We run meal deliveries from mall rooftops and I want our own delivery drone for it. It carries one box under its body, lands on a street kiosk, lets the box go and flies home. We fly and repair the fleet ourselves, so whatever breaks in a bad landing, mostly arms and legs, has to be replaceable at our depot with hand tools. Plan on 200 aircraft a year, at about $5,000 each for parts and assembly.

Payload is 2.5 kg, counting the box, which must take a meal bag of 210 × 250 × 190 mm standing upright. On release the box may fall 50 mm at most. In the air it has to stay on at three times its weight, even with the power gone. Staff push it up by hand, in a hurry, so allow for 8 mm off centre either way. Our radius is 3 km, and I want 17 minutes of loaded hover; the energy plan assumes 1,030 W for that. The chargers we own take 44.4 V packs, and one person must swap a pack without tools. The kiosk bay is 1.5 m square and 0.5 m high. With battery and an empty box it should stay under 7 kg, because one person lifts it off the rack.

It flies over people, in rain, on days up to 40 °C. One dead motor has to mean a landing, not a fall. If everything dies, it may come down at no more than 7 m/s. It needs to see what is ahead of it and find the kiosk's marker below, and I want a place for the fleet number on both sides.

**Design reasoning**

**What has to be lifted, and by how many rotors**

I start with mass. My budget is 5.28 kg with battery and an empty 0.28 kg box. Adding up the pieces as I draw them gives about 6.3 kg with wire, so I size for that: 6.3 − 0.28 + 2.5 = 8.5 kg at take-off, or 84 N.

Four rotors of 650 mm would fit the bay and hover on less power, but a quadcopter that loses a motor falls. Eight rotors add two arms, motors and controllers to every aircraft's cost. Six it is. With one out I stop the opposite one, and the other four carry 84 / 4 = 21 N each. Yaw then has no control of its own, so it lands at once.

The propellers are 440 mm. Six discs make 0.91 m², and the ideal hover power is 84 × √(84 / (2 × 1.225 × 0.91)) = 516 W. At about 50% efficiency overall, I get the 1,030 W of the plan. At 40 °C the air is 8% thinner, and the same sum gives about 1,075 W. Twelve cells of 8 Ah give 44.4 × 8 = 355 Wh, and 17 minutes take about 290 Wh. A 6 km round trip at 10 m/s is ten minutes.

Each motor is a bought 170 rpm/V outrunner, which gives 0.056 N m per amp. Hover takes 7 A, or 0.39 N m, against 0.45 rated. The controller's 15 A limit gives 0.84 N m and about 30 N of thrust. With one motor out, the four that still turn need 0.59 N m, which is above their rating, so that state is only for the landing.

The corner motors stand at (±440, ±284) and the middle pair at (0, ±452). Neighbouring discs along each side clear each other by 31 mm. The front pair leaves a lane of 129 mm ahead of the nose, where a regular hexagon of the same pitch would leave 31. The middle discs pass the legs by just over 40 mm. Front and middle motors hang under their arms: that puts the front blades well below the forward cameras, and leaves the room above the middle arms free for satellite antennas. The rear motors stand on top, with the radio aerials hanging below them. Tip to tip it is 1,320 × 1,344 mm, so nothing needs to fold.

**Frame, arms and legs that come off**

Two 2 mm plates of 7075 lie 27.5 mm apart, with eight turned 6061 sockets dowelled and screwed between them. A flat on top of each socket carries the upper plate. Laser cutting suits 200 sets a year, and windows take weight out, but both plates stay whole straight across between the legs. The leg sockets stand right beside those of the middle arms, 1 mm apart, so the legs sit 29 mm forward.

For the arms I compare carbon tube, 25 × 23, with 7075 of 25 mm and 0.6 wall. They weigh about 117 and 129 g/m, so aluminium costs me some 25 g over all six arms. The price target decides for aluminium. At 30 N of thrust and a lever of 337 mm, the tube sees 10.1 N m / 274 mm³ = 37 MPa at the socket's mouth, and about 48 on the net section at its outer bolt holes. Even three times that at a hole's edge, 144 MPa, is far below the yield near 500, and hover's 67 MPa is well under 7075's fatigue strength of about 160.

Arms and legs slide about 40 mm into their sockets, and two M4 bolts from below pull each one tight against the bore. The threads are in a bar bonded inside the arm or the leg's elbow. A leg is a milled elbow, a 20 mm strut, a printed tee and a 16 mm skid with moulded feet and rubber tips.

**Holding a box that must let go**

A winch would add a drum, a line and a brake for a job that ends on a deck, so the box hangs directly under the frame, 43.5 mm above the ground. It measures 244 × 282 × 227 mm, in 1 mm card. Two hooks reach through slots in its lid, where bent ABS plates lead the load into the end walls.

Two servos could open one hook before the other and tip the soup. One servo therefore turns a horn that moves both hooks through links. Shut, the horn stands 8° past dead centre with one link on a stop, and each hook's seat lies square to its pivot. A load of 75 N, three times the payload, then needs no power.

Flared fingers under the frame and gussets in the legs' crooks guide the box in. They leave 0.75 mm of play at each end and about 1 mm at each side, where the lid's seal tabs stand out. Staff load it with the hooks open; their points then hang only about 1 mm below the lid's final level, so the guides have all but finished before the hooks enter.

**Battery below, parachute above**

A parachute needs a clear way up and the battery has to come out daily. I put the parachute on top, under a press-in hatch, and let the pack slide out aft beneath it on two acetal rails. Two sprung buttons, 141 mm apart, must both be pressed; one hand spans them while the other pulls the handle. The plug floats 0.7 mm and has guide pins, and ribs stop the pack on the bulkhead.

The bought parachute brings 9.5 kg down at 6.3 m/s. Its risers run to eye bolts in the leg sockets, each sized for 400 N; 800 N together is 9.6 g at take-off mass.

**Processes, wiring and rain**

Shells, fittings, guides and the latch base are printed in PA12, which saves moulds for shapes needed once or twice per aircraft. Blades (3,600 a year), pod caps, lenses and feet repay moulds. So, I judge, do the thin canopy, bay roof and battery case, though the canopy's tool with its slides is the dearest. Hooks, pods, elbows and camera bar are milled, because their bores and seats must be true.

A distribution board between the plates fuses each arm at 12 A. Power, data and coax run inside the arms. Each pod holds its own controller, whose rim gives its heat to the pod. Foam grommets close the pods, drains let out what gets in, and every board is varnished. The battery bay is open, so a film and a foam strip keep its water off the electronics below.

Three cameras and a radar look forward; two cameras and a rangefinder in the chin look down. Pale panels on the frame's sides take the fleet number.

**Building and repairing it**

Sockets go into the lower plate and shells first. Arms and legs are built on the bench and bolted in. Then come latch, chin, distribution board and deck, followed by bulkhead, bay roof, parachute and nose. Canopy, hatch and propellers complete the aircraft, before battery and box go in.

A leg changes with two bolts. An arm does too, but its plug sits on the board between the plates, so hatch, canopy, the parachute's eye bolts and the deck must come off. The hatch is stuck to the parachute pack, and that bond has to be cut and renewed each time. The plugs lie there to stay out of the rain, yet it can't remain so: each arm needs a sealed plug within reach from outside. But the ejector stays live with the battery out, so it needs a safety pin that can be set from outside before anyone cuts, and that stays in while the canopy comes off. A pin left in must keep the aircraft from arming.

**Check against the brief**

- Bay: met for size, 1,344 of 1,500 mm at the widest and 445 of 500 mm high. Landing within the 78 mm left at each side is to be tested.
- Meal bag of 210 × 250 × 190 mm: met, with 240 × 280 mm inside and 218 mm under the hooks.
- Fall of the box: met, 43.5 of 50 mm. Loading 8 mm off: met by the guides' flares, which catch about 10 mm at each end and 25 mm at each side.
- Three times the payload without power: to be tested. The latch locks itself, but card and glue need a pull test.
- 44.4 V, and a pack swap without tools: met, by 2 × 22.2 V, two buttons and a handle. The chargers still need a lead with the pack's blade plug.
- Mass: about 6.3 kg against 7, to be weighed. It is 1.0 kg over my own budget.
- Payload, 17 minutes, 1,030 W and 3 km: to be tested in flight. At 40 °C my sum misses the 1,030 W by 4%, so about 0.25 kg must come off or the propellers must become 4% more efficient.
- Dead motor: thrust suffices, 21 N against about 30, control is to be tested. On a 40 °C day I estimate a controller's plain regulator 7 °C over its range in that state, and a second motor must not quit on the way down. So the controllers need a regulator whose range ends 20 °C higher, which leaves 13 °C. The model doesn't name that part yet, and it still has to be proven hot at that load, and the aircraft cannot fly on, as its motors are over their rating.
- 7 m/s: to be tested. The parachute's rating meets it, but the frame must survive the opening, and the ejector has to push the sealed hatch out against an estimated 46 N, which needs a test firing that also shows the height it takes to open.
- Rain, seeing ahead and finding the kiosk: to be tested. So is heat, with pack, motors and computer measured in loaded hover at 40 °C. Fleet number: met, on panels 23.5 mm high.
- Repair with hand tools: met for legs, by two M4 bolts, missed for arms. Hand tools would do for an arm too, but nobody may cut the hatch's bond before the ejector can be pinned. Even then, cutting that bond and lifting the deck make it a long job, and the weak spot of this layout until the arms' plugs are moved.
- $5,000 at 200 a year: not costed; parts and assembly must be priced before release. Aluminium tube, the single latch servo and printed small parts serve it.

The frame plates worry me most. At 1.5 mm I estimate 455 MPa in them when the parachute opens, against a yield near 500, and that margin is too thin over people. At 2 mm they see 455 × 1.5 / 2 = 341 MPa at most, for about 0.1 kg more. The frame still needs a proof load before release. I also expect frame and arm resonances between 19 and 33 Hz. Hover is at 62 Hz, and the controllers must pass quickly through the range below. The propeller needs a spin test at 5,600 rpm, where each blade pulls with about 500 N.

The model below doesn't have the parachute's pin. I have to work out with the parachute's maker how it blocks the ejector, how the canopy comes off past it, and how the flight controller senses it. No aircraft leaves for service until the pin is in and the regulator is proven hot.

design.py (build123d, millimetres) builds the pieces and their assembly, and ends with product, the parts list, where each made piece names the folder of its shop programs. Its other words: bodies: what moves as one, the first standing still; joins: how the copies of a body hold; joints: a tree, each at 0 in the pose drawn; stops: copies that meet at the end of a range; loops: pins that close a linkage; springs: their two ends; cables: drawn only; order: each copy with the way it comes from, and how far; show: about six seconds of the product at work; carries: the load of its use; yearly: how many are made in a year; spec: the ratings, loads, sizes and flows of such a product; drives: what moves each axis; tools: tool points with their payload; balances: it walks, flies, swims or balances; harnesses: wires and cables with their ends, holds and runs, cut to length. Part 1 of 4:

FILE: design.py
"""Six-rotor delivery drone with its cargo carton. X forward, Y left, Z up."""

import functools
import math

from build123d import *


# Airframe. Its pieces share one datum: the middle of the rotors, level with the arm axes.
ARM_Z = 305
NOSE_X, TAIL_X, HALF_W = 181, -162, 72
PLAN = [(NOSE_X, 37, 8), (117, HALF_W, 110), (-117, HALF_W, 110), (TAIL_X, 47, 20)]  # x, y, corner radius
BELLY_Z, BELLY_R, SHELL_SPLIT = -19.5, 7, -45
WALL, DRAFT = 1.6, 1
SHEET, BEND_R = 1.5, 1.5
PLATE, PLATE_GAP, PLATE_INSET = 2, 27.5, 3.6  # the frame's two plates
FILM_X, FILM_Y, FILM_T, FILM_LAP = (-101, -15), 64, 0.25, 4
M3_CLEAR, PILOT, CLINCH = 3.4, 2.3, 4.2  # clearance for M3; pilot for 2.9 tapping screws; seat for M3 clinch nuts and standoffs

# Root sockets and arms
SOCKET, SOCKET_BLOCK, SOCKET_L, SOCKET_BOLTS = 28, 12, 71, 21
CUFF_X = 16
SLEEVE_D, SEAT_D, SEAT_L, RELIEF_D, WAY_D = 27.8, 25.2, 40, 24.4, 21  # bonded seat for 25 mm tube
ROOT_SEAT_D, ARM_BOLT_X, ARM_BOLT_HOLE = 25.1, (42, 62), 4.1  # sliding seat; two M4 from below draw arm or leg against it
NUT_BAR_W, NUT_BAR_T, NUT_BAR_END = 8, 6, 4
DOWEL_D, DOWEL_L, DOWEL_FIT = 4, 6, 0.02  # tight in the socket and free in the plate by so much
PIN_D = 3
ARM_D, TUBE_WALL = 25, 0.6
ARM_ANGLE, ARM_ORIGIN = 36.5, 56
CORNER_ROOT, CORNER_REACH = 70, 478
MID_ROOT, MID_REACH = 50, 452
FLOOR, DECK = -SOCKET / 2, PLATE_GAP + PLATE - SOCKET / 2
UNDER = FLOOR - PLATE

# Motor pods, about the motor's axis with the cap toward +Z
POD_D, POD_BORE, POD_H, POD_FLOOR = 54, 51.6, 28, 2
POD_NECK, POD_END, POD_SEAT, POD_BLEND = 31, 64, 32, 6.5
LEDGE_Z, LEDGE_Y, CAP_BOLT_Y = -8, 17.5, 21
LAMP_W, LAMP_Z = 22, 3
LAMP_X, LAMP_Y, GUIDE_SIZE, MIRROR_Z = 20.5, 7, (3, 4), 7  # the two LEDs and their light guides
DRAIN = 3
PORT_X, PORT_D, COAX_WAY = -45, 8, 5.5  # a spigot here keys the tube and passes the coax
SADDLE_X, SADDLE_T, SADDLE_LUG = (-18, 10), 0.9, (17, 5)
LEAD_X, LEAD_WAY, LEAD_NOTCH, LEAD_SEAL_T = 18, 13, 7, 3  # the motor's MR30 plug passes the way
CAP_T = 1.8
GROMMET_D, GROMMET_BORE, GROMMET_EYE, GROMMET_T, GROMMET_X = 21.6, 5, 4, 4, -31.5
PUCK_D, PUCK_Z, PUCK_TOP, BRIM_D = 37, 29, 56, 45

# Motors and propellers
MOTOR_D, MOTOR_H, MOTOR_PCD = 49, 22, 25  # four M3 on a 25 circle
BEARING_Z = (2.5, 11.5)
PROP_PILOT, PROP_BOLTS = 4, 12  # 4 pilot and two M3 at 12
PROP_D, BLADE_PIVOT, BLADE_ROOT, BLADE_EDGE = 440, 17, 4.4, 0.8
BUSH_D, BUSH_L, WAVE_T = 5, 5, 0.5  # each blade turns on a spacer, under a wave washer
HUB_T, HUB_LOBE = 4, 6.5
# From the pivot: station, chord, thickness, pitch angle, sweep
BLADE = [(3, 11, 3.8, 0, 0), (12, 13, 3.8, 2, 0), (26, 25, 3.6, 16, 1), (42, 37, 3.2, 21, 2), (60, 42, 2.8, 19, 3), (90, 38, 2.3, 14, 3),
         (120, 32, 1.9, 11, 2), (150, 26, 1.6, 9, 2), (180, 19, 1.3, 8, 3), (PROP_D / 2 - BLADE_PIVOT, 7, 1.1, 7, 6)]

# Landing gear
LEG_X, LEG_Y, SKID_Z, FOOT_X = 29, 177, 47, 200
ELBOW, ELBOW_EDGE, ELBOW_OUT, ELBOW_IN = 26, 12, 24, 16
ELBOW_DROP, COLLAR_D, COLLAR_L, STRUT_SEAT, ELBOW_BORE = 44, 24, 14, 28, 23
ELBOW_RUN = LEG_Y - MID_ROOT - SOCKET_L
STRUT_D, SKID_D, BOND = 20, 16, 0.2
SKID_WALL, SKID_PIN_D, FOOT_PIN_X, TEE_PIN_X = 0.8, 2, 17, 22  # the pins clock skid and feet for bonding
SIDE_GUIDE_Y, SIDE_GUIDE_Z, SIDE_GUIDE_W = 143, (-51, -36), 10  # from here the carton's top edge slides in to its place
STRUT_FOOT, TEE_H, TEE_L, TEE_PIN = 10, 38, 56, 32
STRUT_L = ARM_Z - ELBOW_DROP + STRUT_SEAT - SKID_Z - STRUT_FOOT
FOOT_D, FOOT_H, FOOT_WALL, FOOT_SPUR, TIP_H = 22, 62, 2, 24, 12

# Canopy: station, half width at the rim, crown height, fullness of the crown
CANOPY = [(-128, 42, 116, 2.6), (-121, 56, 120, 3), (-109, 66, 123, 3.3), (-92, 71, 125, 3.5), (-60, 72, 128, 3.5), (0, 72, 133, 3.5), (50, 72, 138, 3.5),
          (90, 72, 140, 3.3), (117, 68.5, 139, 3.1), (143, 58, 137, 2.9), (165, 46, 133, 2.6), (187, 34, 126, 2.2)]
SHOULDER_Z, SKIN_DRAFT, NOSE_R = 103, 0.75, 5
CHEEK = [(134, 114), (134, 96), (167, 53), (171, 53), (171, 114)]  # x, z
CHEEK_Y = 65
VENT = [(131, 81), (131, 71), (152, 48), (160, 48)]
BAFFLE, BAFFLE_GAP = [(129, 88), (129, 70), (151, 46), (166, 46), (166, 49), (132, 88)], 2.5
BAFFLE_ROOM = [(130.8, 92), (130.8, 70.8), (151.8, 47.8), (164, 47.8), (164, 92)]
NOSE_SCREW_Y, NOSE_SCREW_Z, NOSE_SPOT = 28, 22, 0.5
NOSE_SEAT = NOSE_X - NOSE_SPOT - (NOSE_SCREW_Z - DECK) * math.tan(math.radians(SKIN_DRAFT))
BEZEL_W, BEZEL_Z, RADOME_W, RADOME_Z = 57, (8, 122), 51, (10, 105)
HATCH_X, HATCH_Y, HATCH_R = (-88, 84), 48, 10
HATCH_LIP, HATCH_LIP_DROP, HATCH_LIP_DRAFT, HATCH_RIB = 1.5, 1, 0.5, 1.4
HATCH_SEAL_W, HATCH_SEAL_T = 3.2, 3
PARACHUTE_TOP, PARACHUTE_PLAY, EJECTOR_Z, RISER_X = (120.5, 133.5), 2, 75, 54
SEAL_GAP, SEAL_T = 4, 6  # foam under the raised edge
ROOF_SCREWS = [(-78, 59), (-78, -59)]

# Battery and its bay
PACK_X, PACK_Y, PACK_Z, PACK_SEAM, PACK_R = (-125, 28), 84, (18, 90), 83, 9
BAND_Z, GAUGE_X, GAUGE_Z, GAUGE_D = (42, 63), 6, (41, 48.5, 56, 63.5), 3.5
HANDLE_X, HANDLE_Y, HANDLE_Z = -170, 52, 56
HANDLE_SCREWS = [(y, HANDLE_Z + z) for y in (-HANDLE_Y, HANDLE_Y) for z in (-8, 8)]
CELL_X, CELL_Y, CELL_SIZE, CELL_PAD = -64.6, 37, (104, 60, 57), 6
SPACER_SIZE, END_PAD_SIZE = (44, 24, 16), (94, 44, 7)
PACK_STOP_Y, POWER_KEY_Z, POWER_KEY_D, PACK_VENT_D = 61, 52, 6, 7
BMS_X, BMS_Y, BMS_Z = 3.4, 79, (22, 70)
PLUG_Z, PLUG_W, PLUG_H, PLUG_L, PLUG_PITCH = 56, 30, 14, 13, 14
PLUG_BOLT_Y, PLUG_FLOAT, PLUG_FLANGE, GUIDE_PIN_Y = 30, 0.7, 2.8, 11
SOCKET_X, SOCKET_BOLT_Y = 25.7, 22.5
RAIL_X, RAIL_Y, RAIL_W, RAIL_FOOT, RAIL_BOLTS = (-125, 25), 20, 14, 8, (-105, 5)
RUNNER_X, RUNNER_H, RUNNER_PLAY, PROW_X = (-118, -8), 2.2, 0.25, 22
TIE_X, TIE_NECK, TIE_HEAD, TIE_Z = (-120, -111.5), 2, 8, 93.4  # a T on the lid holds the roof and its catches down
BAY_X, BAY_Y, BAY_Z, BAY_T = (-129, 45), 68, (91, 112), 1.8
FACET_X, FACET_Z, FACET_SLANT, FACET_OUT = (-94, -42), (BAY_Z[0], 109), 19, 1.5
WELL_X, WELL_Y = (-88, 60), 50  # it runs out through the roof's front
BULKHEAD_X, FLANGE_X, GASKET_T = 30, 39, 3.5
SILL_X, SILL_T = (29, 34), 4.5  # foam under the bulkhead
WELL_BOLT_Y, PARACHUTE_BOLT_Y = 18, 42
WING_X, WING_Z, BULKHEAD_BOLTS = 78, 84, [(x, y) for x in (56, 72) for y in (-58.5, 58.5)]
CHEEK_SCREW_X, CHEEK_SCREW_Z = 51, (42, 66)
BUTTON_X, BUTTON_Z, BUTTON_D, BUTTON_TRAVEL = -103, 103.5, 11, 4
TOOTH_Y, LUG_Y, SPRING_Y, GUIDE_BOLT_Y = (52, 58), (55, 60), (18, 36), 9
SPRING_D, SPRING_WIRE = 8, 0.6

# Carton and cargo latch
CARTON_L, CARTON_W, CARTON_H, CARTON_TOP = 244, 282, 227, -34.5
CARD = 1
HOOK_X, HOOK_Z, HOOK_W, LIP_Z = 123, 0.5, 16, CARTON_TOP - CARD - SHEET
SLOT_X, SLOT_W, SLOT_PLATE_W = (91, 111), 28, 60
TEAR_X, TEAR_CUT, TEAR_PITCH = 80, (0.8, 16), 20  # perforations
END_GUIDE_Y, END_GUIDE_PLAY, END_GUIDE_FLARE = (29, 32.5), 0.75, (10, 14)
CARTON_PADS, PAD_T, PAD_SEAT = [(x, y) for x in (-106, 106) for y in (-42, 42)], 4, CARTON_TOP + 2.8
SERVO_X, SERVO_W, CRANK_R, LINK_Y = (-7.5, 28), 15, 6, 8.25
LINK_W, LINK_T, OVER_CENTRE, LINK_STOP_X = 3.5, 2, 8, (14, 17)
SERVO_BOLTS = [(x, z) for x in (-11, 31.5) for z in (-3.75, 3.75)]  # 15 mm servo, 42.5 x 7.5
SERVO_Z, LATCH_FLOOR = UNDER - SERVO_W / 2, UNDER - SERVO_W
LATCH_X, LATCH_Y, TOWER_X = 86, (-12, 16.5), (107, 129)
LATCH_Z, LATCH_BOLTS = LATCH_FLOOR - WALL, [(x, y) for x in (-118, 118) for y in (-23, 23)]
LATCH_WAY, CARTON_EYE, HOOK_EYE = (47, -31), (64, -29), (78, 0)

# Nose, chin and electronics
CHIN_X, CHIN_PITCH, CHIN_Z, CHIN_D = 219, 50, (-77, -62, -45), 32
CHIN_BOLTS, CHIN_SCREWS, CHIN_WAY = [(151, 20), (151, -20)], [(7, 25), (7, -25)], 158
BRACKET_X, BRACKET_BOLTS = 140, [(150, 24), (150, -24), (169, 0)]
STEREO_Y, STEREO_Z, NOSE_CAMERA_Z = 50, 103, 113.5
BAR_T, BAR_H, BAR_BOSS, BAR_BOLT_Y, CAMERA_PILOT, CAMERA_L = 5, 14, 15, 28, 10, 20
CAMERA_W, PEG_D, PEG_AT = 14, 1.5, 4.8  # a peg clocks each camera
RADAR_Z, RADAR_BOLTS, RADAR_POST = 62, 54, 22
BOARD_T, STANDOFF = 1.6, 8
POST = STANDOFF - SHEET
CARRIER_Z, CARRIER_SIZE, CARRIER_HOLES = 62, (92, 62), [(x, y) for x in (-41, 41) for y in (-26, 26)]
MODULE, MODULE_T, SINK_H, FAN, FAN_T, FAN_BOLTS = 36, 3, 10, 30, 7, [(12, 12), (-12, -12)]  # 30 mm fan, holes at 24
FC_X, FC_SIZE, FC_HOLES, DAMPER_H = 92, (46, 50), [(x, y) for x in (-18, 18) for y in (-20, 20)], 8
PDB_Y, PDB_MOUTH, PDB_INLET = 23, 42, 58
PDB_HOLES = [(84, 0), (-84, 0), (-24, 18), (-24, -18), (58, 18), (58, -18)]
RADIO_X, RECEIVER_X, RADIO_Y, RADIO_SIZE, RADIO_RIM = -68, -34, 54, (30, 24, 8), 2.5
SWITCH_Y = 22

# Sockets and wire pads, in each board's own x and y
ARM_PADS_X, ARM_PAD_ROW, WIRE_HOLE = -7, (-5.2, -1, 2, 4, 6), 1.8
PHASE_X, PHASE_Y, PHASE_PITCH, PHASE_HOLE = 5.5, 9.5, 3.5, 1.9  # MR30
PDB_SOCKETS = {"J10": (41, 7), "J11": (36, -18), "J12": (47, -18), "J13": (45, -9), "J14": (-36, 19), "J15": (-36, -19), "J16": (-58, 19), "J17": (-58, -19),
               "J18": (49.5, 12)}
FC_SOCKETS = {"J1": (-19, 0), "J2": (-7, -20)}
CARRIER_EYES, CARRIER_LINK, CARRIER_FAN = (28, -28, 0, 22, 0, 11), -17, (30, 12)
BALANCE_Y, THERMISTOR_Y, CELL_LEAD_Z, PLUG_ROW, LEAD_HOLE = 56, 22, 34, (-7, -2.6, 0, 2.6, 7), 3

# Their nets, from pin 1 on
PACK_VOLTS = 44.4
TAPS = ["GND", *[f"CELL{n}" for n in range(1, 13)]]
THERMISTOR_NETS = [["NTC1", TAPS[0]], ["NTC2", TAPS[4]]]
PACK_NETS = ["PACK_MINUS", "CANH", "CANL", "PRESENT", "VBAT"]
ARM_NETS, PHASES = ["VBAT", "GND", "ARMED", "CANH", "CANL"], ["U", "V", "W"]
CAN_NETS, USB_NETS = ["RADIO_5V", "CANH", "CANL", "GND"], ["RADIO_5V", "USB_DP", "USB_DM", "GND"]
RADAR_NETS, FAN_NETS = ["RADAR_5V", "CANH", "CANL", "GND"], ["RADAR_5V", "GND"]
COMPUTER_NETS = ["+12V", "+12V", "CANH", "CANL", "USB_DP", "USB_DM", "GND", "GND"]
FLIGHT_NETS = ["+5V", "CANH", "CANL", "GND", "SERVO", "HOOK", "CARTON", "ARMED", "VSENSE", "GND"]
PARACHUTE_NETS = ["+5V", "TRIGGER", "GND"]
LATCH_NETS = {"J11": ["SERVO_5V", "SERVO", "GND"], "J12": ["LATCH_5V", "CARTON", "GND"], "J13": ["LATCH_5V", "HOOK", "GND"]}
EYE_NETS = [["EYE_5V", f"EYE{n}_P", f"EYE{n}_N", "GND"] for n in range(1, 7)]

SUB = Mode.SUBTRACT
SIDE = Plane.XZ  # sketches in x, z; its normal is -Y
FRONT = Plane.YZ  # sketches in y, z; its normal is +X
NOSE = Plane((NOSE_X, 0, DECK), x_dir=(0, 1, 0), z_dir=(1, 0, math.tan(math.radians(SKIN_DRAFT))))


# ---------------------------------------------------------------- features

def both(v):
    return (-v, v)


def polar(r, angle):
    return (r * math.cos(math.radians(angle)), r * math.sin(math.radians(angle)))


def outline(*corners):
    """A sketch through corners (x, y) or (x, y, radius)."""
    with BuildSketch() as sketch:
        Polygon(*[c[:2] for c in corners], align=None)
        for corner in corners:
            if len(corner) > 2:
                fillet(sketch.vertices().sort_by_distance((*corner[:2], 0))[0], corner[2])
    return sketch.sketch


def oblong(x, y, r=0):
    return outline(*[(u, v, r) if r else (u, v) for u, v in ((x[0], y[0]), (x[1], y[0]), (x[1], y[1]), (x[0], y[1]))])


def slot(a, b, width):
    with BuildSketch() as sketch:
        SlotCenterPoint(((a[0] + b[0]) / 2, (a[1] + b[1]) / 2), b, width)
    return sketch.sketch


def inset(shape, by):
    with BuildSketch() as sketch:
        add(shape)
        offset(amount=-by, kind=Kind.INTERSECTION)
    return sketch.sketch


def pierced(shape, *windows):
    with BuildSketch() as sketch:
        add(shape)
        add(windows, mode=SUB)
    return sketch.sketch


def prism(sketch, start, end, plane=Plane.XY, taper=0, mode=Mode.ADD):
    """Extrudes a sketch between two levels of a plane; a taper narrows it toward the end."""
    return extrude(plane.offset(start) * sketch, abs(end - start), dir=plane.z_dir * math.copysign(1, end - start), taper=taper, mode=mode)


def block(x, y, z, mode=Mode.ADD):
    with Locations((min(x), min(y), min(z))):
        Box(*(abs(b - a) for a, b in (x, y, z)), align=Align.MIN, mode=mode)


def disc(d, z0, z1, at=((0, 0),), top=None, mode=Mode.ADD):
    """Upright cylinders, or cones that end at the diameter top."""
    with Locations(*[(x, y, (z0 + z1) / 2) for x, y in at]):
        if top:
            Cone(d / 2, top / 2, z1 - z0, mode=mode)
        else:
            Cylinder(d / 2, z1 - z0, mode=mode)


def rod(d, a, b, end=None, mode=Mode.ADD):
    """A cylinder, or a cone, from one point to another."""
    way = Vector(b) - Vector(a)
    plane = Plane(a, z_dir=way)
    add(Solid.make_cone(d / 2, end / 2, way.length, plane) if end else Solid.make_cylinder(d / 2, way.length, plane), mode=mode)


def drill(holes):
    """Holes (mouth, direction, diameter, depth, kind); the kind is plain, tap or ream."""
    for at, along, d, depth, _ in holes:
        rod(d, at, Vector(at) + Vector(along) * depth, mode=SUB)


def faired(rows, count):
    """Rows at even steps on curves that pass through the given ones without overshooting."""
    steps = [math.hypot(b[0] - a[0], b[1] - a[1]) for a, b in zip(rows, rows[1:])]
    rates = [[(v - u) / h for u, v in zip(a, b)] for a, b, h in zip(rows, rows[1:], steps)]
    slopes = [rates[0], *([2 * p * q / (p + q) if p * q > 0 else 0 for p, q in zip(a, b)] for a, b in zip(rates, rates[1:])), rates[-1]]
    out = []
    for i in range(count):
        s, k = i * sum(steps) / (count - 1), 0
        while k < len(steps) - 1 and s > steps[k]:
            s, k = s - steps[k], k + 1
        t, h = s / steps[k], steps[k]
        out.append([(1 + 2 * t) * (1 - t) ** 2 * a + t * (1 - t) ** 2 * h * p + t * t * (3 - 2 * t) * b + t * t * (t - 1) * h * q
                    for a, b, p, q in zip(rows[k], rows[k + 1], slopes[k], slopes[k + 1])])
    return out


def fold(panel, thickness, radius, place=Location()):
    """A panel is (sketch, flanges); a flange is (middle of its bend, outward angle, width, panel), bent up square."""
    sketch, flanges = panel
    prism(sketch, 0, thickness, Plane(place))
    outer = radius + thickness
    for at, angle, width, child in flanges:
        hinge = place * Pos(*at, outer) * Rot(0, 0, angle - 90)
        edge = Plane(hinge * SIDE.location) * oblong(both(width / 2), (-outer, -radius))
        revolve(edge, Axis(hinge.position, Plane(hinge).x_dir), 90)
        fold(child, thickness, radius, hinge * Rot(90, 0, 0) * Pos(0, 0, -outer))


# ---------------------------------------------------------------- centre frame

# Each arm: where its axis meets X, heading, root, reach, motor on top, clockwise, angle of the first blade
ARMS = {
    "front left": (ARM_ORIGIN, ARM_ANGLE, CORNER_ROOT, CORNER_REACH, False, True, 233),
    "middle left": (0, 90, MID_ROOT, MID_REACH, False, False, 345),
    "rear left": (-ARM_ORIGIN, 180 - ARM_ANGLE, CORNER_ROOT, CORNER_REACH, True, True, 40),
    "rear right": (-ARM_ORIGIN, 180 + ARM_ANGLE, CORNER_ROOT, CORNER_REACH, True, False, 179),
    "middle right": (0, -90, MID_ROOT, MID_REACH, False, True, 232),
    "front right": (ARM_ORIGIN, -ARM_ANGLE, CORNER_ROOT, CORNER_REACH, False, False, 189),
}
ROOTS = [Pos(x, 0, 0) * Rot(0, 0, heading) * Pos(root, 0, 0) for x, heading, root, *_ in (*ARMS.values(), (LEG_X, 90, MID_ROOT), (LEG_X, -90, MID_ROOT))]
ROOT_BOLTS = [tuple((root * Pos(SOCKET_BLOCK / 2, y, 0)).position)[:2] for root in ROOTS for y in both(SOCKET_BOLTS / 2)]
ROOT_DOWELS = [tuple((root * Pos(SOCKET_BLOCK / 2, 0, 0)).position)[:2] for root in ROOTS]
ANCHORS = [ROOT_BOLTS[12], ROOT_BOLTS[15]]  # the front bolt of each leg's socket is an eye for the parachute
RAIL_SCREWS = [(x, y) for y in both(RAIL_Y) for x in RAIL_BOLTS]
DAMPERS = [(FC_X + x, y) for x, y in FC_HOLES]


def clinch_holes(places, sheet=SHEET):
    return [((x, y, sheet), (0, 0, -1), CLINCH, sheet, "plain") for x, y in places]


LOWER_NUTS, DECK_NUTS = [*LATCH_BOLTS, *CHIN_BOLTS], [*RAIL_SCREWS, *BULKHEAD_BOLTS, *BRACKET_BOLTS, *DAMPERS]
DOWEL_HOLES = [((x, y, PLATE), (0, 0, -1), DOWEL_D + DOWEL_FIT, PLATE, "ream") for x, y in ROOT_DOWELS]
LOWER_HOLES, DECK_HOLES = clinch_holes(PDB_HOLES + LOWER_NUTS, PLATE) + DOWEL_HOLES, clinch_holes(DECK_NUTS, PLATE) + DOWEL_HOLES


@functools.cache
def plan(by=0):
    """The frame's outline from above, set in by so much."""
    corners = PLAN + [(x, -y, r) for x, y, r in reversed(PLAN)]
    sharp = outline(*[c[:2] for c in corners])
    points = (inset(sharp, by) if by else sharp).vertices()
    return outline(*[(*tuple(points.sort_by_distance((x, y, 0))[0])[:2], max(r - by, 2)) for x, y, r in corners])


@functools.cache
def frame_shell():
    with BuildPart() as room:
        prism(plan(WALL), BELLY_Z + WALL, DECK - 2)
        fillet(room.edges().group_by(Axis.Z)[0], BELLY_R - WALL)
        prism(plan(5), BELLY_Z, UNDER, mode=SUB)
    with BuildPart() as part:
        prism(plan(), BELLY_Z, DECK)
        fillet(part.edges().group_by(Axis.Z)[0], BELLY_R)
        for root in ROOTS:
            wide, length = (36, 36) if abs(root.position.X) > ARM_ORIGIN else (34, 16)
            rod(wide, (root * Pos(CUFF_X, 0, 0)).position, (root * Pos(CUFF_X + length, 0, 0)).position, end=30.5)
        add(room.part, mode=SUB)
        prism(plan(), DECK, DECK + 5, mode=SUB)
        prism(plan(PLATE_INSET - 0.3), 0, DECK, mode=SUB)
        prism(plan(9), BELLY_Z, 0, mode=SUB)
        for root in ROOTS:
            rod(SLEEVE_D + 0.3, root.position, (root * Pos(SOCKET_L, 0, 0)).position, mode=SUB)
            if abs(root.position.X) > ARM_ORIGIN:
                prism(root * slot((ARM_BOLT_X[0], 0), (SOCKET_L, 0), 9), BELLY_Z, 0, mode=SUB)
    return part.part


def make_front_shell():
    with BuildPart() as part:
        add(frame_shell())
        split(bisect_by=FRONT.offset(SHELL_SPLIT + 0.1), keep=Keep.TOP)
    return part.part


def make_rear_shell():
    with BuildPart() as part:
        add(frame_shell())
        split(bisect_by=FRONT.offset(SHELL_SPLIT - 0.1), keep=Keep.BOTTOM)
        rod(8.3, (TAIL_X - 1, SWITCH_Y, 0), (TAIL_X + 3, SWITCH_Y, 0), mode=SUB)
    return part.part


def make_left_side_panel():
    with BuildPart() as part:
        prism(pierced(plan(-1.2), plan()), -9, DECK)
        prism(outline((66, DECK), (49, -8, 1), (106, -8, 2), (110, DECK)), -80, -40, SIDE, mode=Mode.INTERSECT)
    return part.part


def mirrored(piece):
    with BuildPart() as part:
        mirror(piece, SIDE)
    return part.part


def make_right_side_panel():
    return mirrored(make_left_side_panel())


def frame_plate(holes, windows):
    with BuildPart() as part:
        prism(pierced(plan(PLATE_INSET), *windows), 0, PLATE)
        disc(M3_CLEAR, 0, PLATE, ROOT_BOLTS, mode=SUB)
        drill(holes)
    return part.part


def make_lower_plate():
    """It runs unbroken between the legs. Latch, chin bracket and radios close its windows."""
    towers = [inset(oblong([s * x for x in TOWER_X], LATCH_Y), -0.5) for s in (1, -1)]
    x, y = LATCH_WAY
    ways = [oblong((x - 7, x + 7), (y - 5, y + 5), 3), oblong((CHIN_WAY - 10, CHIN_WAY + 10), both(14), 4)]
    over_latch = [oblong(x, (-9, 13.5), 4) for x in ((-76, LEG_X - 8), (LEG_X + 12, 76))]
    length, width = (side - 2 * RADIO_RIM for side in RADIO_SIZE[:2])
    under_radios = [Pos(x, y) * oblong(both(length / 2), both(width / 2), 2) for x in (RADIO_X, RECEIVER_X) for y in both(RADIO_Y)]
    return frame_plate(LOWER_HOLES, [*towers, *ways, *over_latch, *under_radios])


def make_deck_plate():
    """It runs unbroken between the middle arms and between the legs."""
    ways = [oblong((35, 67), both(16), 5), oblong((121, 138), both(28), 4)]
    lightening = [oblong((80, 104), both(48), 6), oblong((143, 163), both(17), 4), *[oblong((50, 74), y, 6) for y in ((26, 46), (-46, -26))]]
    bay, side = (FILM_X[0] + FILM_LAP, FILM_X[1] - FILM_LAP), FILM_Y - FILM_LAP
    under_film = [oblong(bay, y, 6) for y in ((RAIL_Y + 6, side), both(RAIL_Y - 6), (-side, -RAIL_Y - 6))]
    return frame_plate(DECK_HOLES, ways + lightening + under_film)


def make_deck_film():
    """Keeps what drips into the battery bay off the distribution board."""
    with BuildPart() as part:
        prism(oblong(FILM_X, both(FILM_Y), 8), 0, FILM_T)
    return part.part


SOCKET_FACES = [(DECK - PLATE, -1), (FLOOR, 1)]  # height, and the way into the block
SOCKET_HOLES = [*[((SOCKET_BLOCK / 2, y, z), (0, 0, s), 3, 6.2, "tap") for z, s in SOCKET_FACES for y in both(SOCKET_BOLTS / 2)],
                *[((SOCKET_BLOCK / 2, 0, z), (0, 0, s), DOWEL_D - DOWEL_FIT, DOWEL_L, "ream") for z, s in SOCKET_FACES],
                *[((x, 0, -SLEEVE_D / 2), (0, 0, 1), ARM_BOLT_HOLE, 4, "plain") for x in ARM_BOLT_X]]


def make_root_socket():
    with BuildPart() as part:
        block((0, SOCKET_BLOCK), both(SOCKET / 2), both(SOCKET / 2))
        rod(SLEEVE_D, (SOCKET_BLOCK, 0, 0), (SOCKET_L, 0, 0))
        block((0, SOCKET_L - SEAT_L), both(SOCKET), (DECK - PLATE, SOCKET), SUB)  # a flat under the deck plate
        rod(WAY_D, (0, 0, 0), (SOCKET_L, 0, 0), mode=SUB)
        rod(RELIEF_D, (SOCKET_BLOCK - 2, 0, 0), (SOCKET_L, 0, 0), mode=SUB)
        rod(ROOT_SEAT_D, (SOCKET_L - SEAT_L, 0, 0), (SOCKET_L, 0, 0), mode=SUB)
        rod(ROOT_SEAT_D, (SOCKET_L - 0.5, 0, 0), (SOCKET_L, 0, 0), end=ROOT_SEAT_D + 1, mode=SUB)
        drill(SOCKET_HOLES)
    return part.part


NUT_BAR_X = (ARM_BOLT_X[0] - NUT_BAR_END, ARM_BOLT_X[1] + NUT_BAR_END)
NUT_BAR_HOLES = [((x, 0, NUT_BAR_T), (0, 0, -1), 4, NUT_BAR_T, "tap") for x in ARM_BOLT_X]


def nut_bar_section():
    """Its round back is bonded into the bore of an arm or a leg's elbow."""
    with BuildSketch() as sketch:
        add(oblong(both(NUT_BAR_W / 2), (-1, NUT_BAR_T), 1))
        with Locations((0, ELBOW_BORE / 2)):
            Circle(ELBOW_BORE / 2, mode=Mode.INTERSECT)
    return sketch.sketch


def make_nut_bar():
    with BuildPart() as part:
        prism(nut_bar_section(), *NUT_BAR_X, FRONT)
        drill(NUT_BAR_HOLES)
    return part.part


# ---------------------------------------------------------------- arms and pods

def cross_hole(x, d, size=PIN_D, kind="ream"):
    return ((x, 0, d / 2), (0, 0, -1), size, d, kind)


def skid_pin_holes(x, d):
    return [((x, s * d / 2, 0), (0, -s, 0), SKID_PIN_D + 0.05, 4, "plain") for s in (1, -1)]


def arm_tube(root, reach):
    """Diameter, length and holes."""
    length = reach - POD_SEAT - (root + SOCKET_L - SEAT_L)
    bolts = [cross_hole(x + SEAT_L - SOCKET_L, ARM_D, ARM_BOLT_HOLE, "plain") for x in ARM_BOLT_X]
    return ARM_D, length, [*bolts, ((length + POD_SEAT + PORT_X, 0, ARM_D / 2), (0, 0, -1), PORT_D, 4, "plain")]


CORNER_TUBE, MID_TUBE = arm_tube(CORNER_ROOT, CORNER_REACH), arm_tube(MID_ROOT, MID_REACH)
STRUT_TUBE = (STRUT_D, STRUT_L, [cross_hole(TEE_PIN - STRUT_FOOT, STRUT_D), cross_hole(STRUT_L - STRUT_SEAT + COLLAR_L / 2, STRUT_D)])
SKID_PINS = (FOOT_PIN_X - FOOT_X, TEE_PIN_X, FOOT_X - FOOT_PIN_X)
SKID_TUBE = (SKID_D, 2 * FOOT_X, [hole for x in SKID_PINS for hole in skid_pin_holes(FOOT_X + x, SKID_D)])


def tube(d, length, holes, wall=TUBE_WALL):
    with BuildPart() as part:
        with BuildSketch(FRONT):
            Circle(d / 2)
            Circle(d / 2 - wall, mode=SUB)
        extrude(amount=length)
        drill(holes)
    return part.part


def make_corner_arm():
    return tube(*CORNER_TUBE)


def make_middle_arm():
    return tube(*MID_TUBE)


MOTOR_BOLTS = [polar(MOTOR_PCD / 2, 45 + 90 * k) for k in range(4)]
CAP_BOLTS = [(0, y) for y in both(CAP_BOLT_Y)]
# Drains a pod whose cap is on top; it lies in line with the notch in the controller
POD_HOLES = [((POD_D / 2, 0, POD_FLOOR - POD_H / 2 + DRAIN / 2 + 0.1), (-1, 0, 0), DRAIN, 2, "plain")]


def pod_outline(end):
    with BuildSketch() as sketch:
        Circle(POD_D / 2)
        add(oblong((-end, 0), both(SOCKET / 2)))
        fillet(sketch.vertices().filter_by_position(Axis.X, -POD_D / 2, -1), POD_BLEND)
    return sketch.sketch


def pod_well():
    """The room for the motor screws, between the controller's two ledges."""
    with BuildSketch() as sketch:
        Circle(POD_BORE / 2)
        Rectangle(POD_D, 2 * LEDGE_Y, mode=Mode.INTERSECT)
        fillet([v for v in sketch.vertices() if abs(v.Y) > 1], POD_BLEND)
    return sketch.sketch


def make_motor_pod():
    with BuildPart() as part:
        prism(pod_outline(POD_NECK), -POD_H / 2, POD_H / 2)
        rod(SLEEVE_D, (-POD_END, 0, 0), (-POD_NECK, 0, 0))
        disc(POD_BORE, LEDGE_Z, POD_H / 2, mode=SUB)
        prism(pod_well(), POD_FLOOR - POD_H / 2, LEDGE_Z, mode=SUB)
        rod(SEAT_D, (-POD_END, 0, 0), (-POD_SEAT, 0, 0), mode=SUB)
        rod(SEAT_D + 1, (-POD_END, 0, 0), (0.5 - POD_END, 0, 0), end=SEAT_D, mode=SUB)
        rod(WAY_D, (-POD_SEAT, 0, 0), (-15, 0, 0), mode=SUB)
        block((15, POD_D), both(LAMP_W / 2), (LAMP_Z, POD_H), SUB)
        disc(LEAD_WAY, -POD_H / 2, 0, [(LEAD_X, 0)], mode=SUB)
        disc(M3_CLEAR, -POD_H / 2, 0, MOTOR_BOLTS, mode=SUB)
        disc(2.5, -POD_H / 2, 0, CAP_BOLTS, mode=SUB)
        disc(PORT_D, 0, POD_H / 2, [(PORT_X, 0)], mode=SUB)
        drill(POD_HOLES)
    return part.part


def make_pod_cap():
    """Its underside lies on the pod's rim; two posts clamp the controller. A notch in lip and lens drains a pod that stands on its cap."""
    reach = LEDGE_Z + BOARD_T - POD_H / 2
    with BuildPart() as part:
        disc(POD_D, 0, CAP_T)
        fillet(part.edges().sort_by(Axis.Z)[-1], 1.2)
        disc(POD_BORE - 0.4, -2, 0)
        disc(POD_BORE - 2.6, -2, 0, mode=SUB)
        block(both(POD_D), both(DRAIN / 2), (-2, 0), SUB)
        disc(7.6, -2, 0, CAP_BOLTS)
        disc(5.2, reach, 0, CAP_BOLTS, top=5.9)
        disc(3.2, reach, 0, CAP_BOLTS, top=2.7, mode=SUB)
        disc(5, -0.4, CAP_T, CAP_BOLTS, mode=SUB)
    return part.part


def grommet(d, thickness, eye):
    """Closed-cell foam, slit so that it goes round wires that have their plug."""
    with BuildPart() as part:
        disc(d, 0, thickness)
        disc(GROMMET_BORE, 0, thickness, [(0, eye)], mode=SUB)
        block(both(0.1), (eye, d), (0, thickness), SUB)
    return part.part


def make_pod_grommet():
    return grommet(GROMMET_D, GROMMET_T, GROMMET_EYE)


LEAD_SEAL_D = LEAD_WAY + 0.6


def make_lead_grommet():
    return grommet(LEAD_SEAL_D, LEAD_SEAL_T, 0)


GUIDE_X = [LAMP_X + x for x in both(GUIDE_SIZE[0] / 2)]


def make_lamp_lens():
    """Two guides stand over the controller's LEDs; their 45 degree heads turn the light out through the lens."""
    (back, front), foot, wall, half = GUIDE_X, LEDGE_Z + BOARD_T + 1.5, POD_D / 2, GUIDE_SIZE[1] / 2
    guide = outline((back, foot), (front, foot), (front, LAMP_Z - 1), (front + 1, LAMP_Z), (wall, LAMP_Z), (wall, MIRROR_Z + 4.3), (back + 4, MIRROR_Z + 4), (back, MIRROR_Z))
    with BuildPart() as part:
        for y in both(LAMP_Y):
            prism(outline((back, y - half + 0.2), (wall, y - half), (wall, y + half), (back, y + half - 0.2)), foot, POD_H / 2)
        prism(guide, -LAMP_W, LAMP_W, SIDE, mode=Mode.INTERSECT)
        disc(POD_D - 1, foot, POD_H / 2, mode=Mode.INTERSECT)
        with BuildSketch(Plane.XY.offset(LAMP_Z)):
            Circle(wall + 0.5)
            Circle(POD_BORE / 2, mode=SUB)
            add(oblong((0, POD_D), both(LAMP_W / 2 - 0.1)), mode=Mode.INTERSECT)
        extrude(amount=POD_H / 2 - 0.1 - LAMP_Z)
        block((0, POD_D), both(DRAIN / 2), (POD_H / 2 - 1, POD_H), SUB)
    return part.part


def saddle():
    """Seats a fitting on the pod's sleeve, with a lug along each side, and gives it the spigot that keys the tube."""
    reach, high = SADDLE_LUG
    rod(SLEEVE_D + 2 * SADDLE_T, *[(x, 0, 0) for x in SADDLE_X])
    prism(oblong(SADDLE_X, both(reach), 1.5), 0, high)
    block(SADDLE_X, both(reach), (-reach, 0), SUB)
    rod(SLEEVE_D, (-40, 0, 0), (40, 0, 0), mode=SUB)
    disc(PORT_D - 0.1, 11, SLEEVE_D / 2 + 0.2)


def make_port_plug():
    with BuildPart() as part:
        disc(10, 12, 15)
        saddle()
    return part.part


def make_antenna_post():
    with BuildPart() as part:
        disc(21, 8, PUCK_Z - 6, top=19)
        disc(19, PUCK_Z - 6, PUCK_Z - 3, top=BRIM_D - 8)
        disc(BRIM_D, PUCK_Z - 3, PUCK_Z)
        disc(PUCK_D - 1.8, PUCK_Z, PUCK_Z + 2)
        disc(28.5, PUCK_Z, PUCK_Z + 2, mode=SUB)
        saddle()
        disc(COAX_WAY, 10, PUCK_Z, mode=SUB)
        disc(14, 17, PUCK_Z, mode=SUB)
    return part.part


def make_satellite_antenna():
    with BuildPart() as part:
        disc(28, 0, 5)
        disc(22, 5, 23)
    return part.part


def make_antenna_cap():
    height = PUCK_TOP - PUCK_Z
    with BuildPart() as part:
        disc(PUCK_D + 1, 0, height, top=PUCK_D - 1)
        fillet(part.edges().sort_by(Axis.Z)[-1], 2.5)
        disc(PUCK_D - 1.4, 0, height - WALL, top=PUCK_D - 4, mode=SUB)
    return part.part


AERIAL, AERIAL_SIZE = Pos(0, 0, 16) * Rot(0, -33.5, 0), (6, 0.8, 45)


def make_aerial_fin():
    with BuildPart() as part:
        for x, z, chord, thickness in ((-1, 11, 21, 11), (-2.5, 20, 19, 9), (-27, 57, 10, 5)):
            with BuildSketch(Plane((x, 0, z))):
                SlotOverall(chord, thickness)
        loft(ruled=True)
        saddle()
        disc(COAX_WAY, 10, AERIAL.position.Z + 2, mode=SUB)
        with Locations(AERIAL):
            block(both(AERIAL_SIZE[0] / 2 + 0.1), both(AERIAL_SIZE[1] / 2 + 0.2), (-12, AERIAL_SIZE[2]), SUB)
    return part.part


def make_dipole_aerial():
    width, thickness, length = AERIAL_SIZE
    with BuildPart() as part:
        block(both(width / 2), both(thickness / 2), (0, length))
    return part.part


# ---------------------------------------------------------------- motor (bought), from its mounting face toward the propeller

def make_motor_base():
    with BuildPart() as part:
        disc(MOTOR_D - 3, 0, 4, top=MOTOR_D - 1)
        disc(14, 4, 16.5)
        disc(9.5, 0, 16.5, mode=SUB)
        for z in BEARING_Z:
            disc(11, z, z + 5, mode=SUB)
        disc(3, 0, 4, MOTOR_BOLTS, mode=SUB)
        disc(9, 0, 4, [polar(16, a) for a in (90, 180, 270)], mode=SUB)
    return part.part


def make_motor_stator():
    with BuildPart() as part:
        with BuildSketch(Plane.XY.offset(6.3)):
            Circle(21)
            Circle(19.5, mode=SUB)
            with PolarLocations(20, 12, 15):
                Rectangle(4, 2, mode=SUB)
            with PolarLocations(14.5, 12):
                Rectangle(11, 3)
            Circle(10)
            Circle(7, mode=SUB)
        extrude(amount=9)
    return part.part


def make_motor_winding():
    with BuildPart() as part:
        disc(25, 5, 6)
        disc(21, 5, 6, mode=SUB)
        with Locations((0, 0, 10.8)), PolarLocations(15.4, 12):
            Box(7, 6, 12)
            Box(7, 3, 9, mode=SUB)
    return part.part


def make_motor_magnets():
    with BuildPart() as part:
        with Locations((0, 0, 10.8)), PolarLocations(22.4, 14):
            Box(2.2, 7.5, 10)
        with BuildSketch(Plane.XY.offset(5)):
            Circle(MOTOR_D / 2)
            Circle(23.3, mode=SUB)
        extrude(amount=11.5)
    return part.part


HUB_BOLTS = [(0, y) for y in both(PROP_BOLTS / 2)]
BLADE_BOLTS = [polar(BLADE_PIVOT, 120 * k) for k in range(3)]


def make_motor_bell():
    """The bell with its shaft, retaining collar and propeller pilot."""
    rim, pilot = MOTOR_D / 2, PROP_PILOT / 2 - 0.02
    with BuildPart() as part:
        revolve(SIDE * outline((0, 0.6), (3.4, 0.6), (3.4, 2.5), (2.5, 2.5), (2.5, 16.5), (3.4, 16.5), (3.4, 17.5), (22.5, 17.5), (22.5, 16.5), (rim, 16.5),
                               (rim, 18.5), (21, 20), (14, 20.2), (11, MOTOR_H), (pilot, MOTOR_H), (pilot, MOTOR_H + 3), (pilot - 0.5, MOTOR_H + 3.5), (0, MOTOR_H + 3.5)), Axis.Z)
        disc(8, 17, MOTOR_H, [polar(17, 30 + 60 * k) for k in range(6)], mode=SUB)
        disc(3, 17.5, MOTOR_H, HUB_BOLTS, mode=SUB)
    return part.part


def ring(outer, inner, height):
    with BuildPart() as part:
        disc(outer, 0, height)
        disc(inner, 0, height, mode=SUB)
    return part.part


def make_bearing_outer():
    return ring(11, 7, 5)  # 685ZZ


def make_bearing_inner():
    return ring(6.9, 5, 5)


# ---------------------------------------------------------------- propellers

def camber(row, u):
    """A point of a blade section's middle line, from the leading edge (0) to the trailing edge (1)."""
    x, chord, _, angle, sweep = row
    y, z = polar(chord * (0.5 - u), angle)
    return Vector(x, y - sweep, z + 0.008 * angle * chord * u * (1 - u))


BLADE_ROWS, CHORD_STEPS = faired(BLADE, 22), (0, 0.08, 0.25, 0.5, 0.75, 1)


@functools.cache
def make_anticlockwise_blade():
    sections = []
    for row in BLADE_ROWS:
        rise = [Vector(0, 0, BLADE_EDGE + (row[2] - BLADE_EDGE) * 2.6 * math.sqrt(u) * (1 - u)) / 2 for u in CHORD_STEPS]
        back, face = ([camber(row, u) + r * s for u, r in zip(CHORD_STEPS, rise)] for s in (1, -1))
        curves = [Edge.make_spline(points, parameters=list(CHORD_STEPS)) for points in (back, face)]
        sections.append(Face(Wire([curves[0], Edge.make_line(back[-1], face[-1]), curves[1], Edge.make_line(face[0], back[0])])))
    with BuildPart() as part:
        loft(sections)
        disc(15, -BLADE_ROOT / 2, BLADE_ROOT / 2)
        disc(BUSH_D + 0.2, -BLADE_ROOT / 2, BLADE_ROOT / 2, mode=SUB)
    return part.part


def make_clockwise_blade():
    return mirrored(make_anticlockwise_blade())


def hub_outline():
    return outline(*[(*polar(BLADE_PIVOT + 2 * HUB_LOBE, 120 * k), HUB_LOBE) for k in range(3)])


HUB_HOLES = [((0, 0, HUB_T), (0, 0, -1), PROP_PILOT, HUB_T, "ream"), *[((x, y, HUB_T), (0, 0, -1), 3, HUB_T, "tap") for x, y in BLADE_BOLTS]]


def make_hub_plate():
    with BuildPart() as part:
        prism(hub_outline(), 0, HUB_T)
        disc(M3_CLEAR, 0, HUB_T, HUB_BOLTS, mode=SUB)
        drill(HUB_HOLES)
    return part.part


def make_blade_spacer():
    return ring(BUSH_D, 3.1, BUSH_L)


def make_wave_washer():
    return ring(10, 5.3, WAVE_T)


def make_clamp_plate():
    with BuildPart() as part:
        prism(hub_outline(), 0, SHEET)
        disc(20, 0, SHEET, mode=SUB)
        disc(3.2, 0, SHEET, BLADE_BOLTS, mode=SUB)
    return part.part


# ---------------------------------------------------------------- landing gear

def elbow_outline(run, drop):
    """About the crossing of its two axes: the frame lies toward -X, the strut toward -Y."""
    h = ELBOW / 2
    return outline((-run, -h), (-h, -h, ELBOW_IN), (-h, -drop), (h, -drop), (h, h, ELBOW_OUT), (-run, h))


ELBOW_PINS = [*[((x - SOCKET_L - ELBOW_RUN, -ARM_D / 2, 0), (0, 1, 0), ARM_BOLT_HOLE, 3, "plain") for x in ARM_BOLT_X],
              ((0, COLLAR_L / 2 - ELBOW_DROP, COLLAR_D / 2), (0, 0, -1), PIN_D, COLLAR_D, "ream")]
ELBOW_END, ELBOW_HOLLOW = -ELBOW_RUN - SEAT_L + 1, -10
KNEE_BORE, KNEE_DEPTH, KNEE_WAY, KNEE_END = 17, 43, 18, -1


@functools.cache
def make_leg_elbow():
    neck = ELBOW_DROP - COLLAR_L
    with BuildPart() as part:
        prism(elbow_outline(ELBOW_RUN, neck), -ELBOW / 2, ELBOW / 2)
        rims = part.edges().group_by(Axis.Z)
        fillet([e for e in rims[0] + rims[-1] if e.center().X > 0.1 - ELBOW_RUN and e.center().Y > 0.1 - neck], ELBOW_EDGE)
        rod(ARM_D, (ELBOW_END + 0.5, 0, 0), (-ELBOW_RUN, 0, 0))
        rod(ARM_D - 1, (ELBOW_END, 0, 0), (ELBOW_END + 0.5, 0, 0), end=ARM_D)
        rod(COLLAR_D, (0, -ELBOW_DROP, 0), (0, -neck, 0))
        rod(ELBOW_BORE, (ELBOW_END, 0, 0), (ELBOW_HOLLOW, 0, 0), mode=SUB)
        rod(STRUT_D + BOND, (0, -ELBOW_DROP, 0), (0, STRUT_SEAT - ELBOW_DROP, 0), mode=SUB)
        rod(STRUT_D + BOND + 1, (0, -ELBOW_DROP, 0), (0, 0.5 - ELBOW_DROP, 0), end=STRUT_D + BOND, mode=SUB)
        rod(KNEE_BORE, (0, -ELBOW_DROP, 0), (0, KNEE_DEPTH - ELBOW_DROP, 0), mode=SUB)
        rod(KNEE_WAY, (ELBOW_HOLLOW, 0, 0), (KNEE_END, 0, 0), mode=SUB)
        drill(ELBOW_PINS)
    return part.part


def make_side_guide():
    """The gusset in the elbow's crook, in the elbow's frame: a web with a wide rim that centres the carton."""
    face, (low, knee), half = SIDE_GUIDE_Y - LEG_Y, SIDE_GUIDE_Z, SIDE_GUIDE_W / 2
    shape = outline((face, -8), (face, knee, 4), (-STRUT_D / 2, low), (-6, low), (-6, -8))
    with BuildPart() as part:
        prism(shape, -half, half)
        for s in (1, -1):
            prism(inset(shape, WALL), s * WALL / 2, s * half, mode=SUB)
        add(make_leg_elbow(), mode=SUB)
        rod(STRUT_D + BOND, (0, low, 0), (0, 0, 0), mode=SUB)
        rod(ARM_D, (face, 0, 0), (0, 0, 0), mode=SUB)
    return part.part


def make_leg_strut():
    return tube(*STRUT_TUBE)


def make_skid():
    return tube(*SKID_TUBE, SKID_WALL)


def make_skid_tee():
    with BuildPart() as part:
        for z, length, width in ((4, TEE_L - 4, 15), (18, 34, 18), (31, 21, 18)):
            with BuildSketch(Plane.XY.offset(z)):
                SlotOverall(length, width)
        loft()
        rod(SKID_D + 4, (-TEE_L / 2, 0, 0), (TEE_L / 2, 0, 0))
        disc(SKID_D + 3, 0, STRUT_FOOT - 1, top=COLLAR_D - 0.5)
        disc(COLLAR_D - 0.5, STRUT_FOOT - 1, TEE_H)
        rod(SKID_D + BOND, (-TEE_L / 2, 0, 0), (TEE_L / 2, 0, 0), mode=SUB)
        disc(STRUT_D + BOND, STRUT_FOOT, TEE_H, mode=SUB)
        disc(STRUT_D + BOND, TEE_H - 0.5, TEE_H, top=STRUT_D + BOND + 1, mode=SUB)
        rod(PIN_D + BOND, (-COLLAR_D, 0, TEE_PIN), (COLLAR_D, 0, TEE_PIN), mode=SUB)
        rod(SKID_PIN_D + 0.1, (TEE_PIN_X, -COLLAR_D, 0), (TEE_PIN_X, COLLAR_D, 0), mode=SUB)
    return part.part


FOOT_Z = (TIP_H - SKID_Z, FOOT_H - SKID_Z)
FOOT_BORE = FOOT_D - 2 * FOOT_WALL


def foot_room():
    with BuildPart() as part:
        disc(FOOT_BORE, FOOT_Z[0], FOOT_Z[1] - FOOT_WALL, top=FOOT_BORE - 1.1)
    return part.part

def moulded_foot():
    """About the skid's axis; the skid enters from +X."""
    with BuildPart() as part:
        disc(FOOT_D - 0.8, FOOT_Z[0], 0, top=FOOT_D)
        disc(FOOT_D, 0, FOOT_Z[1], top=FOOT_D - 0.6)
        fillet(part.edges().sort_by(Axis.Z)[-1], 2)
        rod(SKID_D + 4, (0, 0, 0), (FOOT_SPUR, 0, 0))
        add(foot_room(), mode=SUB)
        rod(SKID_D + 0.05, (0, 0, 0), (FOOT_SPUR, 0, 0), end=SKID_D + 0.5, mode=SUB)
    return part.part


FOOT_HOLES = skid_pin_holes(FOOT_PIN_X, SKID_D + 4)


def make_foot():
    with BuildPart() as part:
        add(moulded_foot())
        drill(FOOT_HOLES)
    return part.part


def make_foot_tip():
    with BuildPart() as part:
        disc(FOOT_D - 1, 0, TIP_H, top=FOOT_D - 0.5)
        fillet(part.edges().sort_by(Axis.Z)[0], 2.5)
        disc(FOOT_BORE - 0.1, TIP_H, TIP_H + 6, top=FOOT_BORE - 0.3)
        disc(12, 4, TIP_H + 6, top=13, mode=SUB)
    return part.part


# ---------------------------------------------------------------- canopy

def canopy_section(x, half, top, fullness):
    lean, low = math.tan(math.radians(SKIN_DRAFT)), DECK - 5
    fine = []
    for k in range(401):
        c, s = polar(1, 0.45 * k)
        z = SHOULDER_Z + (top - SHOULDER_Z) * (s ** (2 / fullness) if 0 < k < 400 else 0)
        fine.append(Vector(x, (half - lean * (z - DECK)) * math.copysign(abs(c) ** (2 / fullness), c), z))
    path = Wire.make_polygon(fine, close=False)
    crown = [path.position_at(k / 16) for k in range(17)]
    ways = [Vector(0, -lean, s) * path.length / 16 for s in (1, -1)]
    feet = [Vector(x, s * (half + lean * (DECK - low)), low) for s in (1, -1)]
    arch = Edge.make_spline(crown, ways, parameters=list(range(17)), scale=False)
    return Face(Wire([Edge.make_line(feet[0], crown[0]), arch, Edge.make_line(crown[-1], feet[1]), Edge.make_line(feet[1], feet[0])]))


@functools.cache
def canopy_body(wall=0):
    """The canopy as a solid, or the room inside a wall."""
    rows = []
    for k, (x, half, top, fullness) in enumerate(CANOPY):
        a, b = CANOPY[max(k - 1, 0)], CANOPY[min(k + 1, len(CANOPY) - 1)]
        thick = [wall * math.hypot(1, (b[i] - a[i]) / (b[0] - a[0])) for i in (1, 2)]
        rows.append((x, half - thick[0], top - thick[1], fullness) if k else (x + wall, half - wall / 2, top - wall, fullness))
    sections = [canopy_section(*row) for row in faired(rows, 26)]
    with BuildPart() as part:
        loft(sections)
        split(bisect_by=NOSE.offset(-wall), keep=Keep.BOTTOM)
        fillet(part.faces().sort_by(Axis.X)[-1].edges().sort_by(Axis.Z)[1:], NOSE_R - wall)
    return part.part


CANOPY_WAIST = (75, 44)


def canopy_trim():
    """All that lies under the canopy's edge, seen from the side."""
    roof = BAY_Z[1]
    return outline((-170, -30), (230, -30), (230, DECK), (172, DECK, 6), (164, DECK + SEAL_GAP, 12), (124, DECK + SEAL_GAP, 12), (114, DECK, 6), (66, DECK),
                   (*CANOPY_WAIST, 30), (17, roof, 10), (-170, roof))


def hatch_outline(by=0):
    return oblong((HATCH_X[0] + by, HATCH_X[1] - by), both(HATCH_Y - by), HATCH_R - by)


def cheek_outline(by=0):
    sharp = outline(*CHEEK)
    with BuildSketch() as sketch:
        add(inset(sharp, by) if by else sharp)
        if by < 1:
            fillet(sketch.vertices(), 2 - by)
    return sketch.sketch


def canopy_side_windows(side):
    with BuildPart() as part:
        for window in (cheek_outline(), outline(*[(*corner, 1) for corner in VENT])):
            prism(window, -30 * side, -110 * side, SIDE)
    return part.part


def canopy_nose_windows():
    with BuildPart() as part:
        prism(oblong(both(21), (RADAR_Z - 25, RADAR_Z + 25), 8), NOSE_X - 8, NOSE_X + 40, FRONT)
        for d, y, z in ((12, 0, NOSE_CAMERA_Z), *[(M3_CLEAR, y, NOSE_SCREW_Z) for y in both(NOSE_SCREW_Y)]):
            rod(d, (NOSE_X - 8, y, z), (NOSE_X + 40, y, z))
        for y in both(NOSE_SCREW_Y):
            rod(7.5, (NOSE_SEAT, y, NOSE_SCREW_Z), (NOSE_X + 40, y, NOSE_SCREW_Z))
    return part.part


def roof_wells(wall):
    """The screw wells in the roof: their hollows, or with a wall their outsides."""
    with BuildPart() as part:
        disc(6 + 2 * wall, BAY_Z[1] + WALL - wall, BAY_Z[1] + 20, ROOF_SCREWS, top=7 + 2 * wall)
    return part.part


def roof_pins():
    with BuildPart() as part:
        disc(3.2, BAY_Z[1] - 1, BAY_Z[1] + WALL, ROOF_SCREWS)
    return part.part


PARACHUTE_SLOPE = Vector(HATCH_X[1] - HATCH_X[0], 0, PARACHUTE_TOP[1] - PARACHUTE_TOP[0])
HATCH_SEAT = Plane((sum(HATCH_X) / 2, 0, sum(PARACHUTE_TOP) / 2 - HATCH_LIP_DROP), x_dir=PARACHUTE_SLOPE, z_dir=PARACHUTE_SLOPE.cross(Vector(0, 1, 0)))


def hatch_lip():
    """The wall that turns down round the hatch's opening, for its seal to bear on."""
    with BuildPart() as part:
        prism(hatch_outline(-HATCH_LIP), 150, BAY_Z[1], taper=HATCH_LIP_DRAFT)
        prism(hatch_outline(), 150, BAY_Z[1], taper=-HATCH_LIP_DRAFT, mode=SUB)
        split(bisect_by=HATCH_SEAT)
    return part.part


def make_canopy():
    with BuildPart() as part:
        add(canopy_body())
        add(canopy_body(WALL) - [roof_wells(WALL), hatch_lip()], mode=SUB)
        prism(canopy_trim(), -90, 90, SIDE, mode=SUB)
        add([canopy_side_windows(1), canopy_side_windows(-1), canopy_nose_windows(), roof_wells(0), roof_pins()], mode=SUB)
        prism(hatch_outline(), BAY_Z[1], 150, mode=SUB)
    return part.part


def over_parachute():
    """All that lies above the parachute pack's sloping top, seen from the side."""
    (rear, front), (low, high) = HATCH_X, PARACHUTE_TOP
    return outline((rear, low), (front, high), (front, 150), (rear, 150))


def make_parachute_hatch():
    with BuildPart() as part:
        prism(hatch_outline(0.3), BAY_Z[1], 150)
        prism(over_parachute(), -HALF_W, HALF_W, SIDE, mode=Mode.INTERSECT)
        add(canopy_body(), mode=Mode.INTERSECT)
        rib = prism(pierced(hatch_outline(PARACHUTE_PLAY), hatch_outline(PARACHUTE_PLAY + HATCH_RIB)), BAY_Z[1], 150, mode=Mode.PRIVATE)
        add(canopy_body(1.2) - rib, mode=SUB)
    return part.part


def make_hatch_seal():
    """Drawn free; it is squeezed by a third between the hatch's rib and the canopy's lip, and leaves with the hatch."""
    rib = oblong(both(PARACHUTE_SLOPE.length / 2 - PARACHUTE_PLAY), both(HATCH_Y - PARACHUTE_PLAY), HATCH_R - PARACHUTE_PLAY)
    with BuildPart() as part:
        prism(pierced(inset(rib, -HATCH_SEAL_W), rib), 0, HATCH_SEAL_T)
    return part.part


@functools.cache
def make_left_vent_baffle():
    """A trough behind the vent, open only along its top: air goes over its wall, and rain runs back out."""
    with BuildPart() as trough:
        prism(outline(*BAFFLE_ROOM), -30, -HALF_W, SIDE)
        add(Pos(0, -BAFFLE_GAP) * canopy_body(WALL), mode=SUB)
    with BuildPart() as part:
        prism(outline(*BAFFLE), -30, -HALF_W, SIDE)
        add(canopy_body(WALL), mode=Mode.INTERSECT)
        add([Pos(0, -BAFFLE_GAP - 1.1) * canopy_body(WALL), trough.part], mode=SUB)
    return part.part


def make_right_vent_baffle():
    return mirrored(make_left_vent_baffle())


@functools.cache
def make_left_cheek_insert():
    top, knee, tip = CHEEK[0][1], CHEEK[1][1], CHEEK[2][1]
    with BuildPart() as room:
        prism(cheek_outline(1.4), -30, -CHEEK_Y, SIDE)
        prism(outline((30, tip), (44, tip), (CHEEK_Y - 1.3, knee - 1, 8), (CHEEK_Y - 1.3, top - 1.4, 2), (30, top - 1.4)), 120, NOSE_X, FRONT, mode=Mode.INTERSECT)
    with BuildPart() as part:
        prism(cheek_outline(0.05), -30, -CHEEK_Y - 1, SIDE)
        prism(outline((30, tip), (45.5, tip), (CHEEK_Y, knee - 1, 9), (CHEEK_Y, top + 0.5, 3), (30, top + 0.5)), 120, NOSE_X, FRONT, mode=Mode.INTERSECT)
        add([room.part, canopy_body(WALL)], mode=SUB)
        rod(11, (168, STEREO_Y, STEREO_Z), (NOSE_X, STEREO_Y, STEREO_Z), mode=SUB)
    return part.part


def make_right_cheek_insert():
    return mirrored(make_left_cheek_insert())


def make_camera_window():
    with BuildPart() as part:
        disc(15, 0, 0.7)
    return part.part


def nose_stadium(width, z):
    return slot((0, z[0] - DECK + width / 2), (0, z[1] - DECK - width / 2), width)


BEZEL_T = 1.2


def make_nose_bezel():
    with BuildPart() as part:
        prism(nose_stadium(BEZEL_W, BEZEL_Z), 0, BEZEL_T)
        prism(oblong(both(20.8), (RADAR_Z - DECK - 24.8, RADAR_Z - DECK + 24.8), 8), -WALL, 0)
        prism(oblong(both(19.5), (RADAR_Z - DECK - 23.5, RADAR_Z - DECK + 23.5), 7), -WALL, BEZEL_T, mode=SUB)
        disc(11, 0, BEZEL_T, [(0, NOSE_CAMERA_Z - DECK)], mode=SUB)
    return part.part


def make_radome():
    with BuildPart() as part:
        prism(nose_stadium(RADOME_W, RADOME_Z), 0, 2.4)
        fillet(part.edges().group_by(Axis.Z)[-1], 1.8)
        rim = oblong(both(19.3), (RADAR_Z - DECK - 23.3, RADAR_Z - DECK + 23.3), 7)
        prism(pierced(rim, inset(rim, 1.2)), -BEZEL_T, 0)
    return part.part
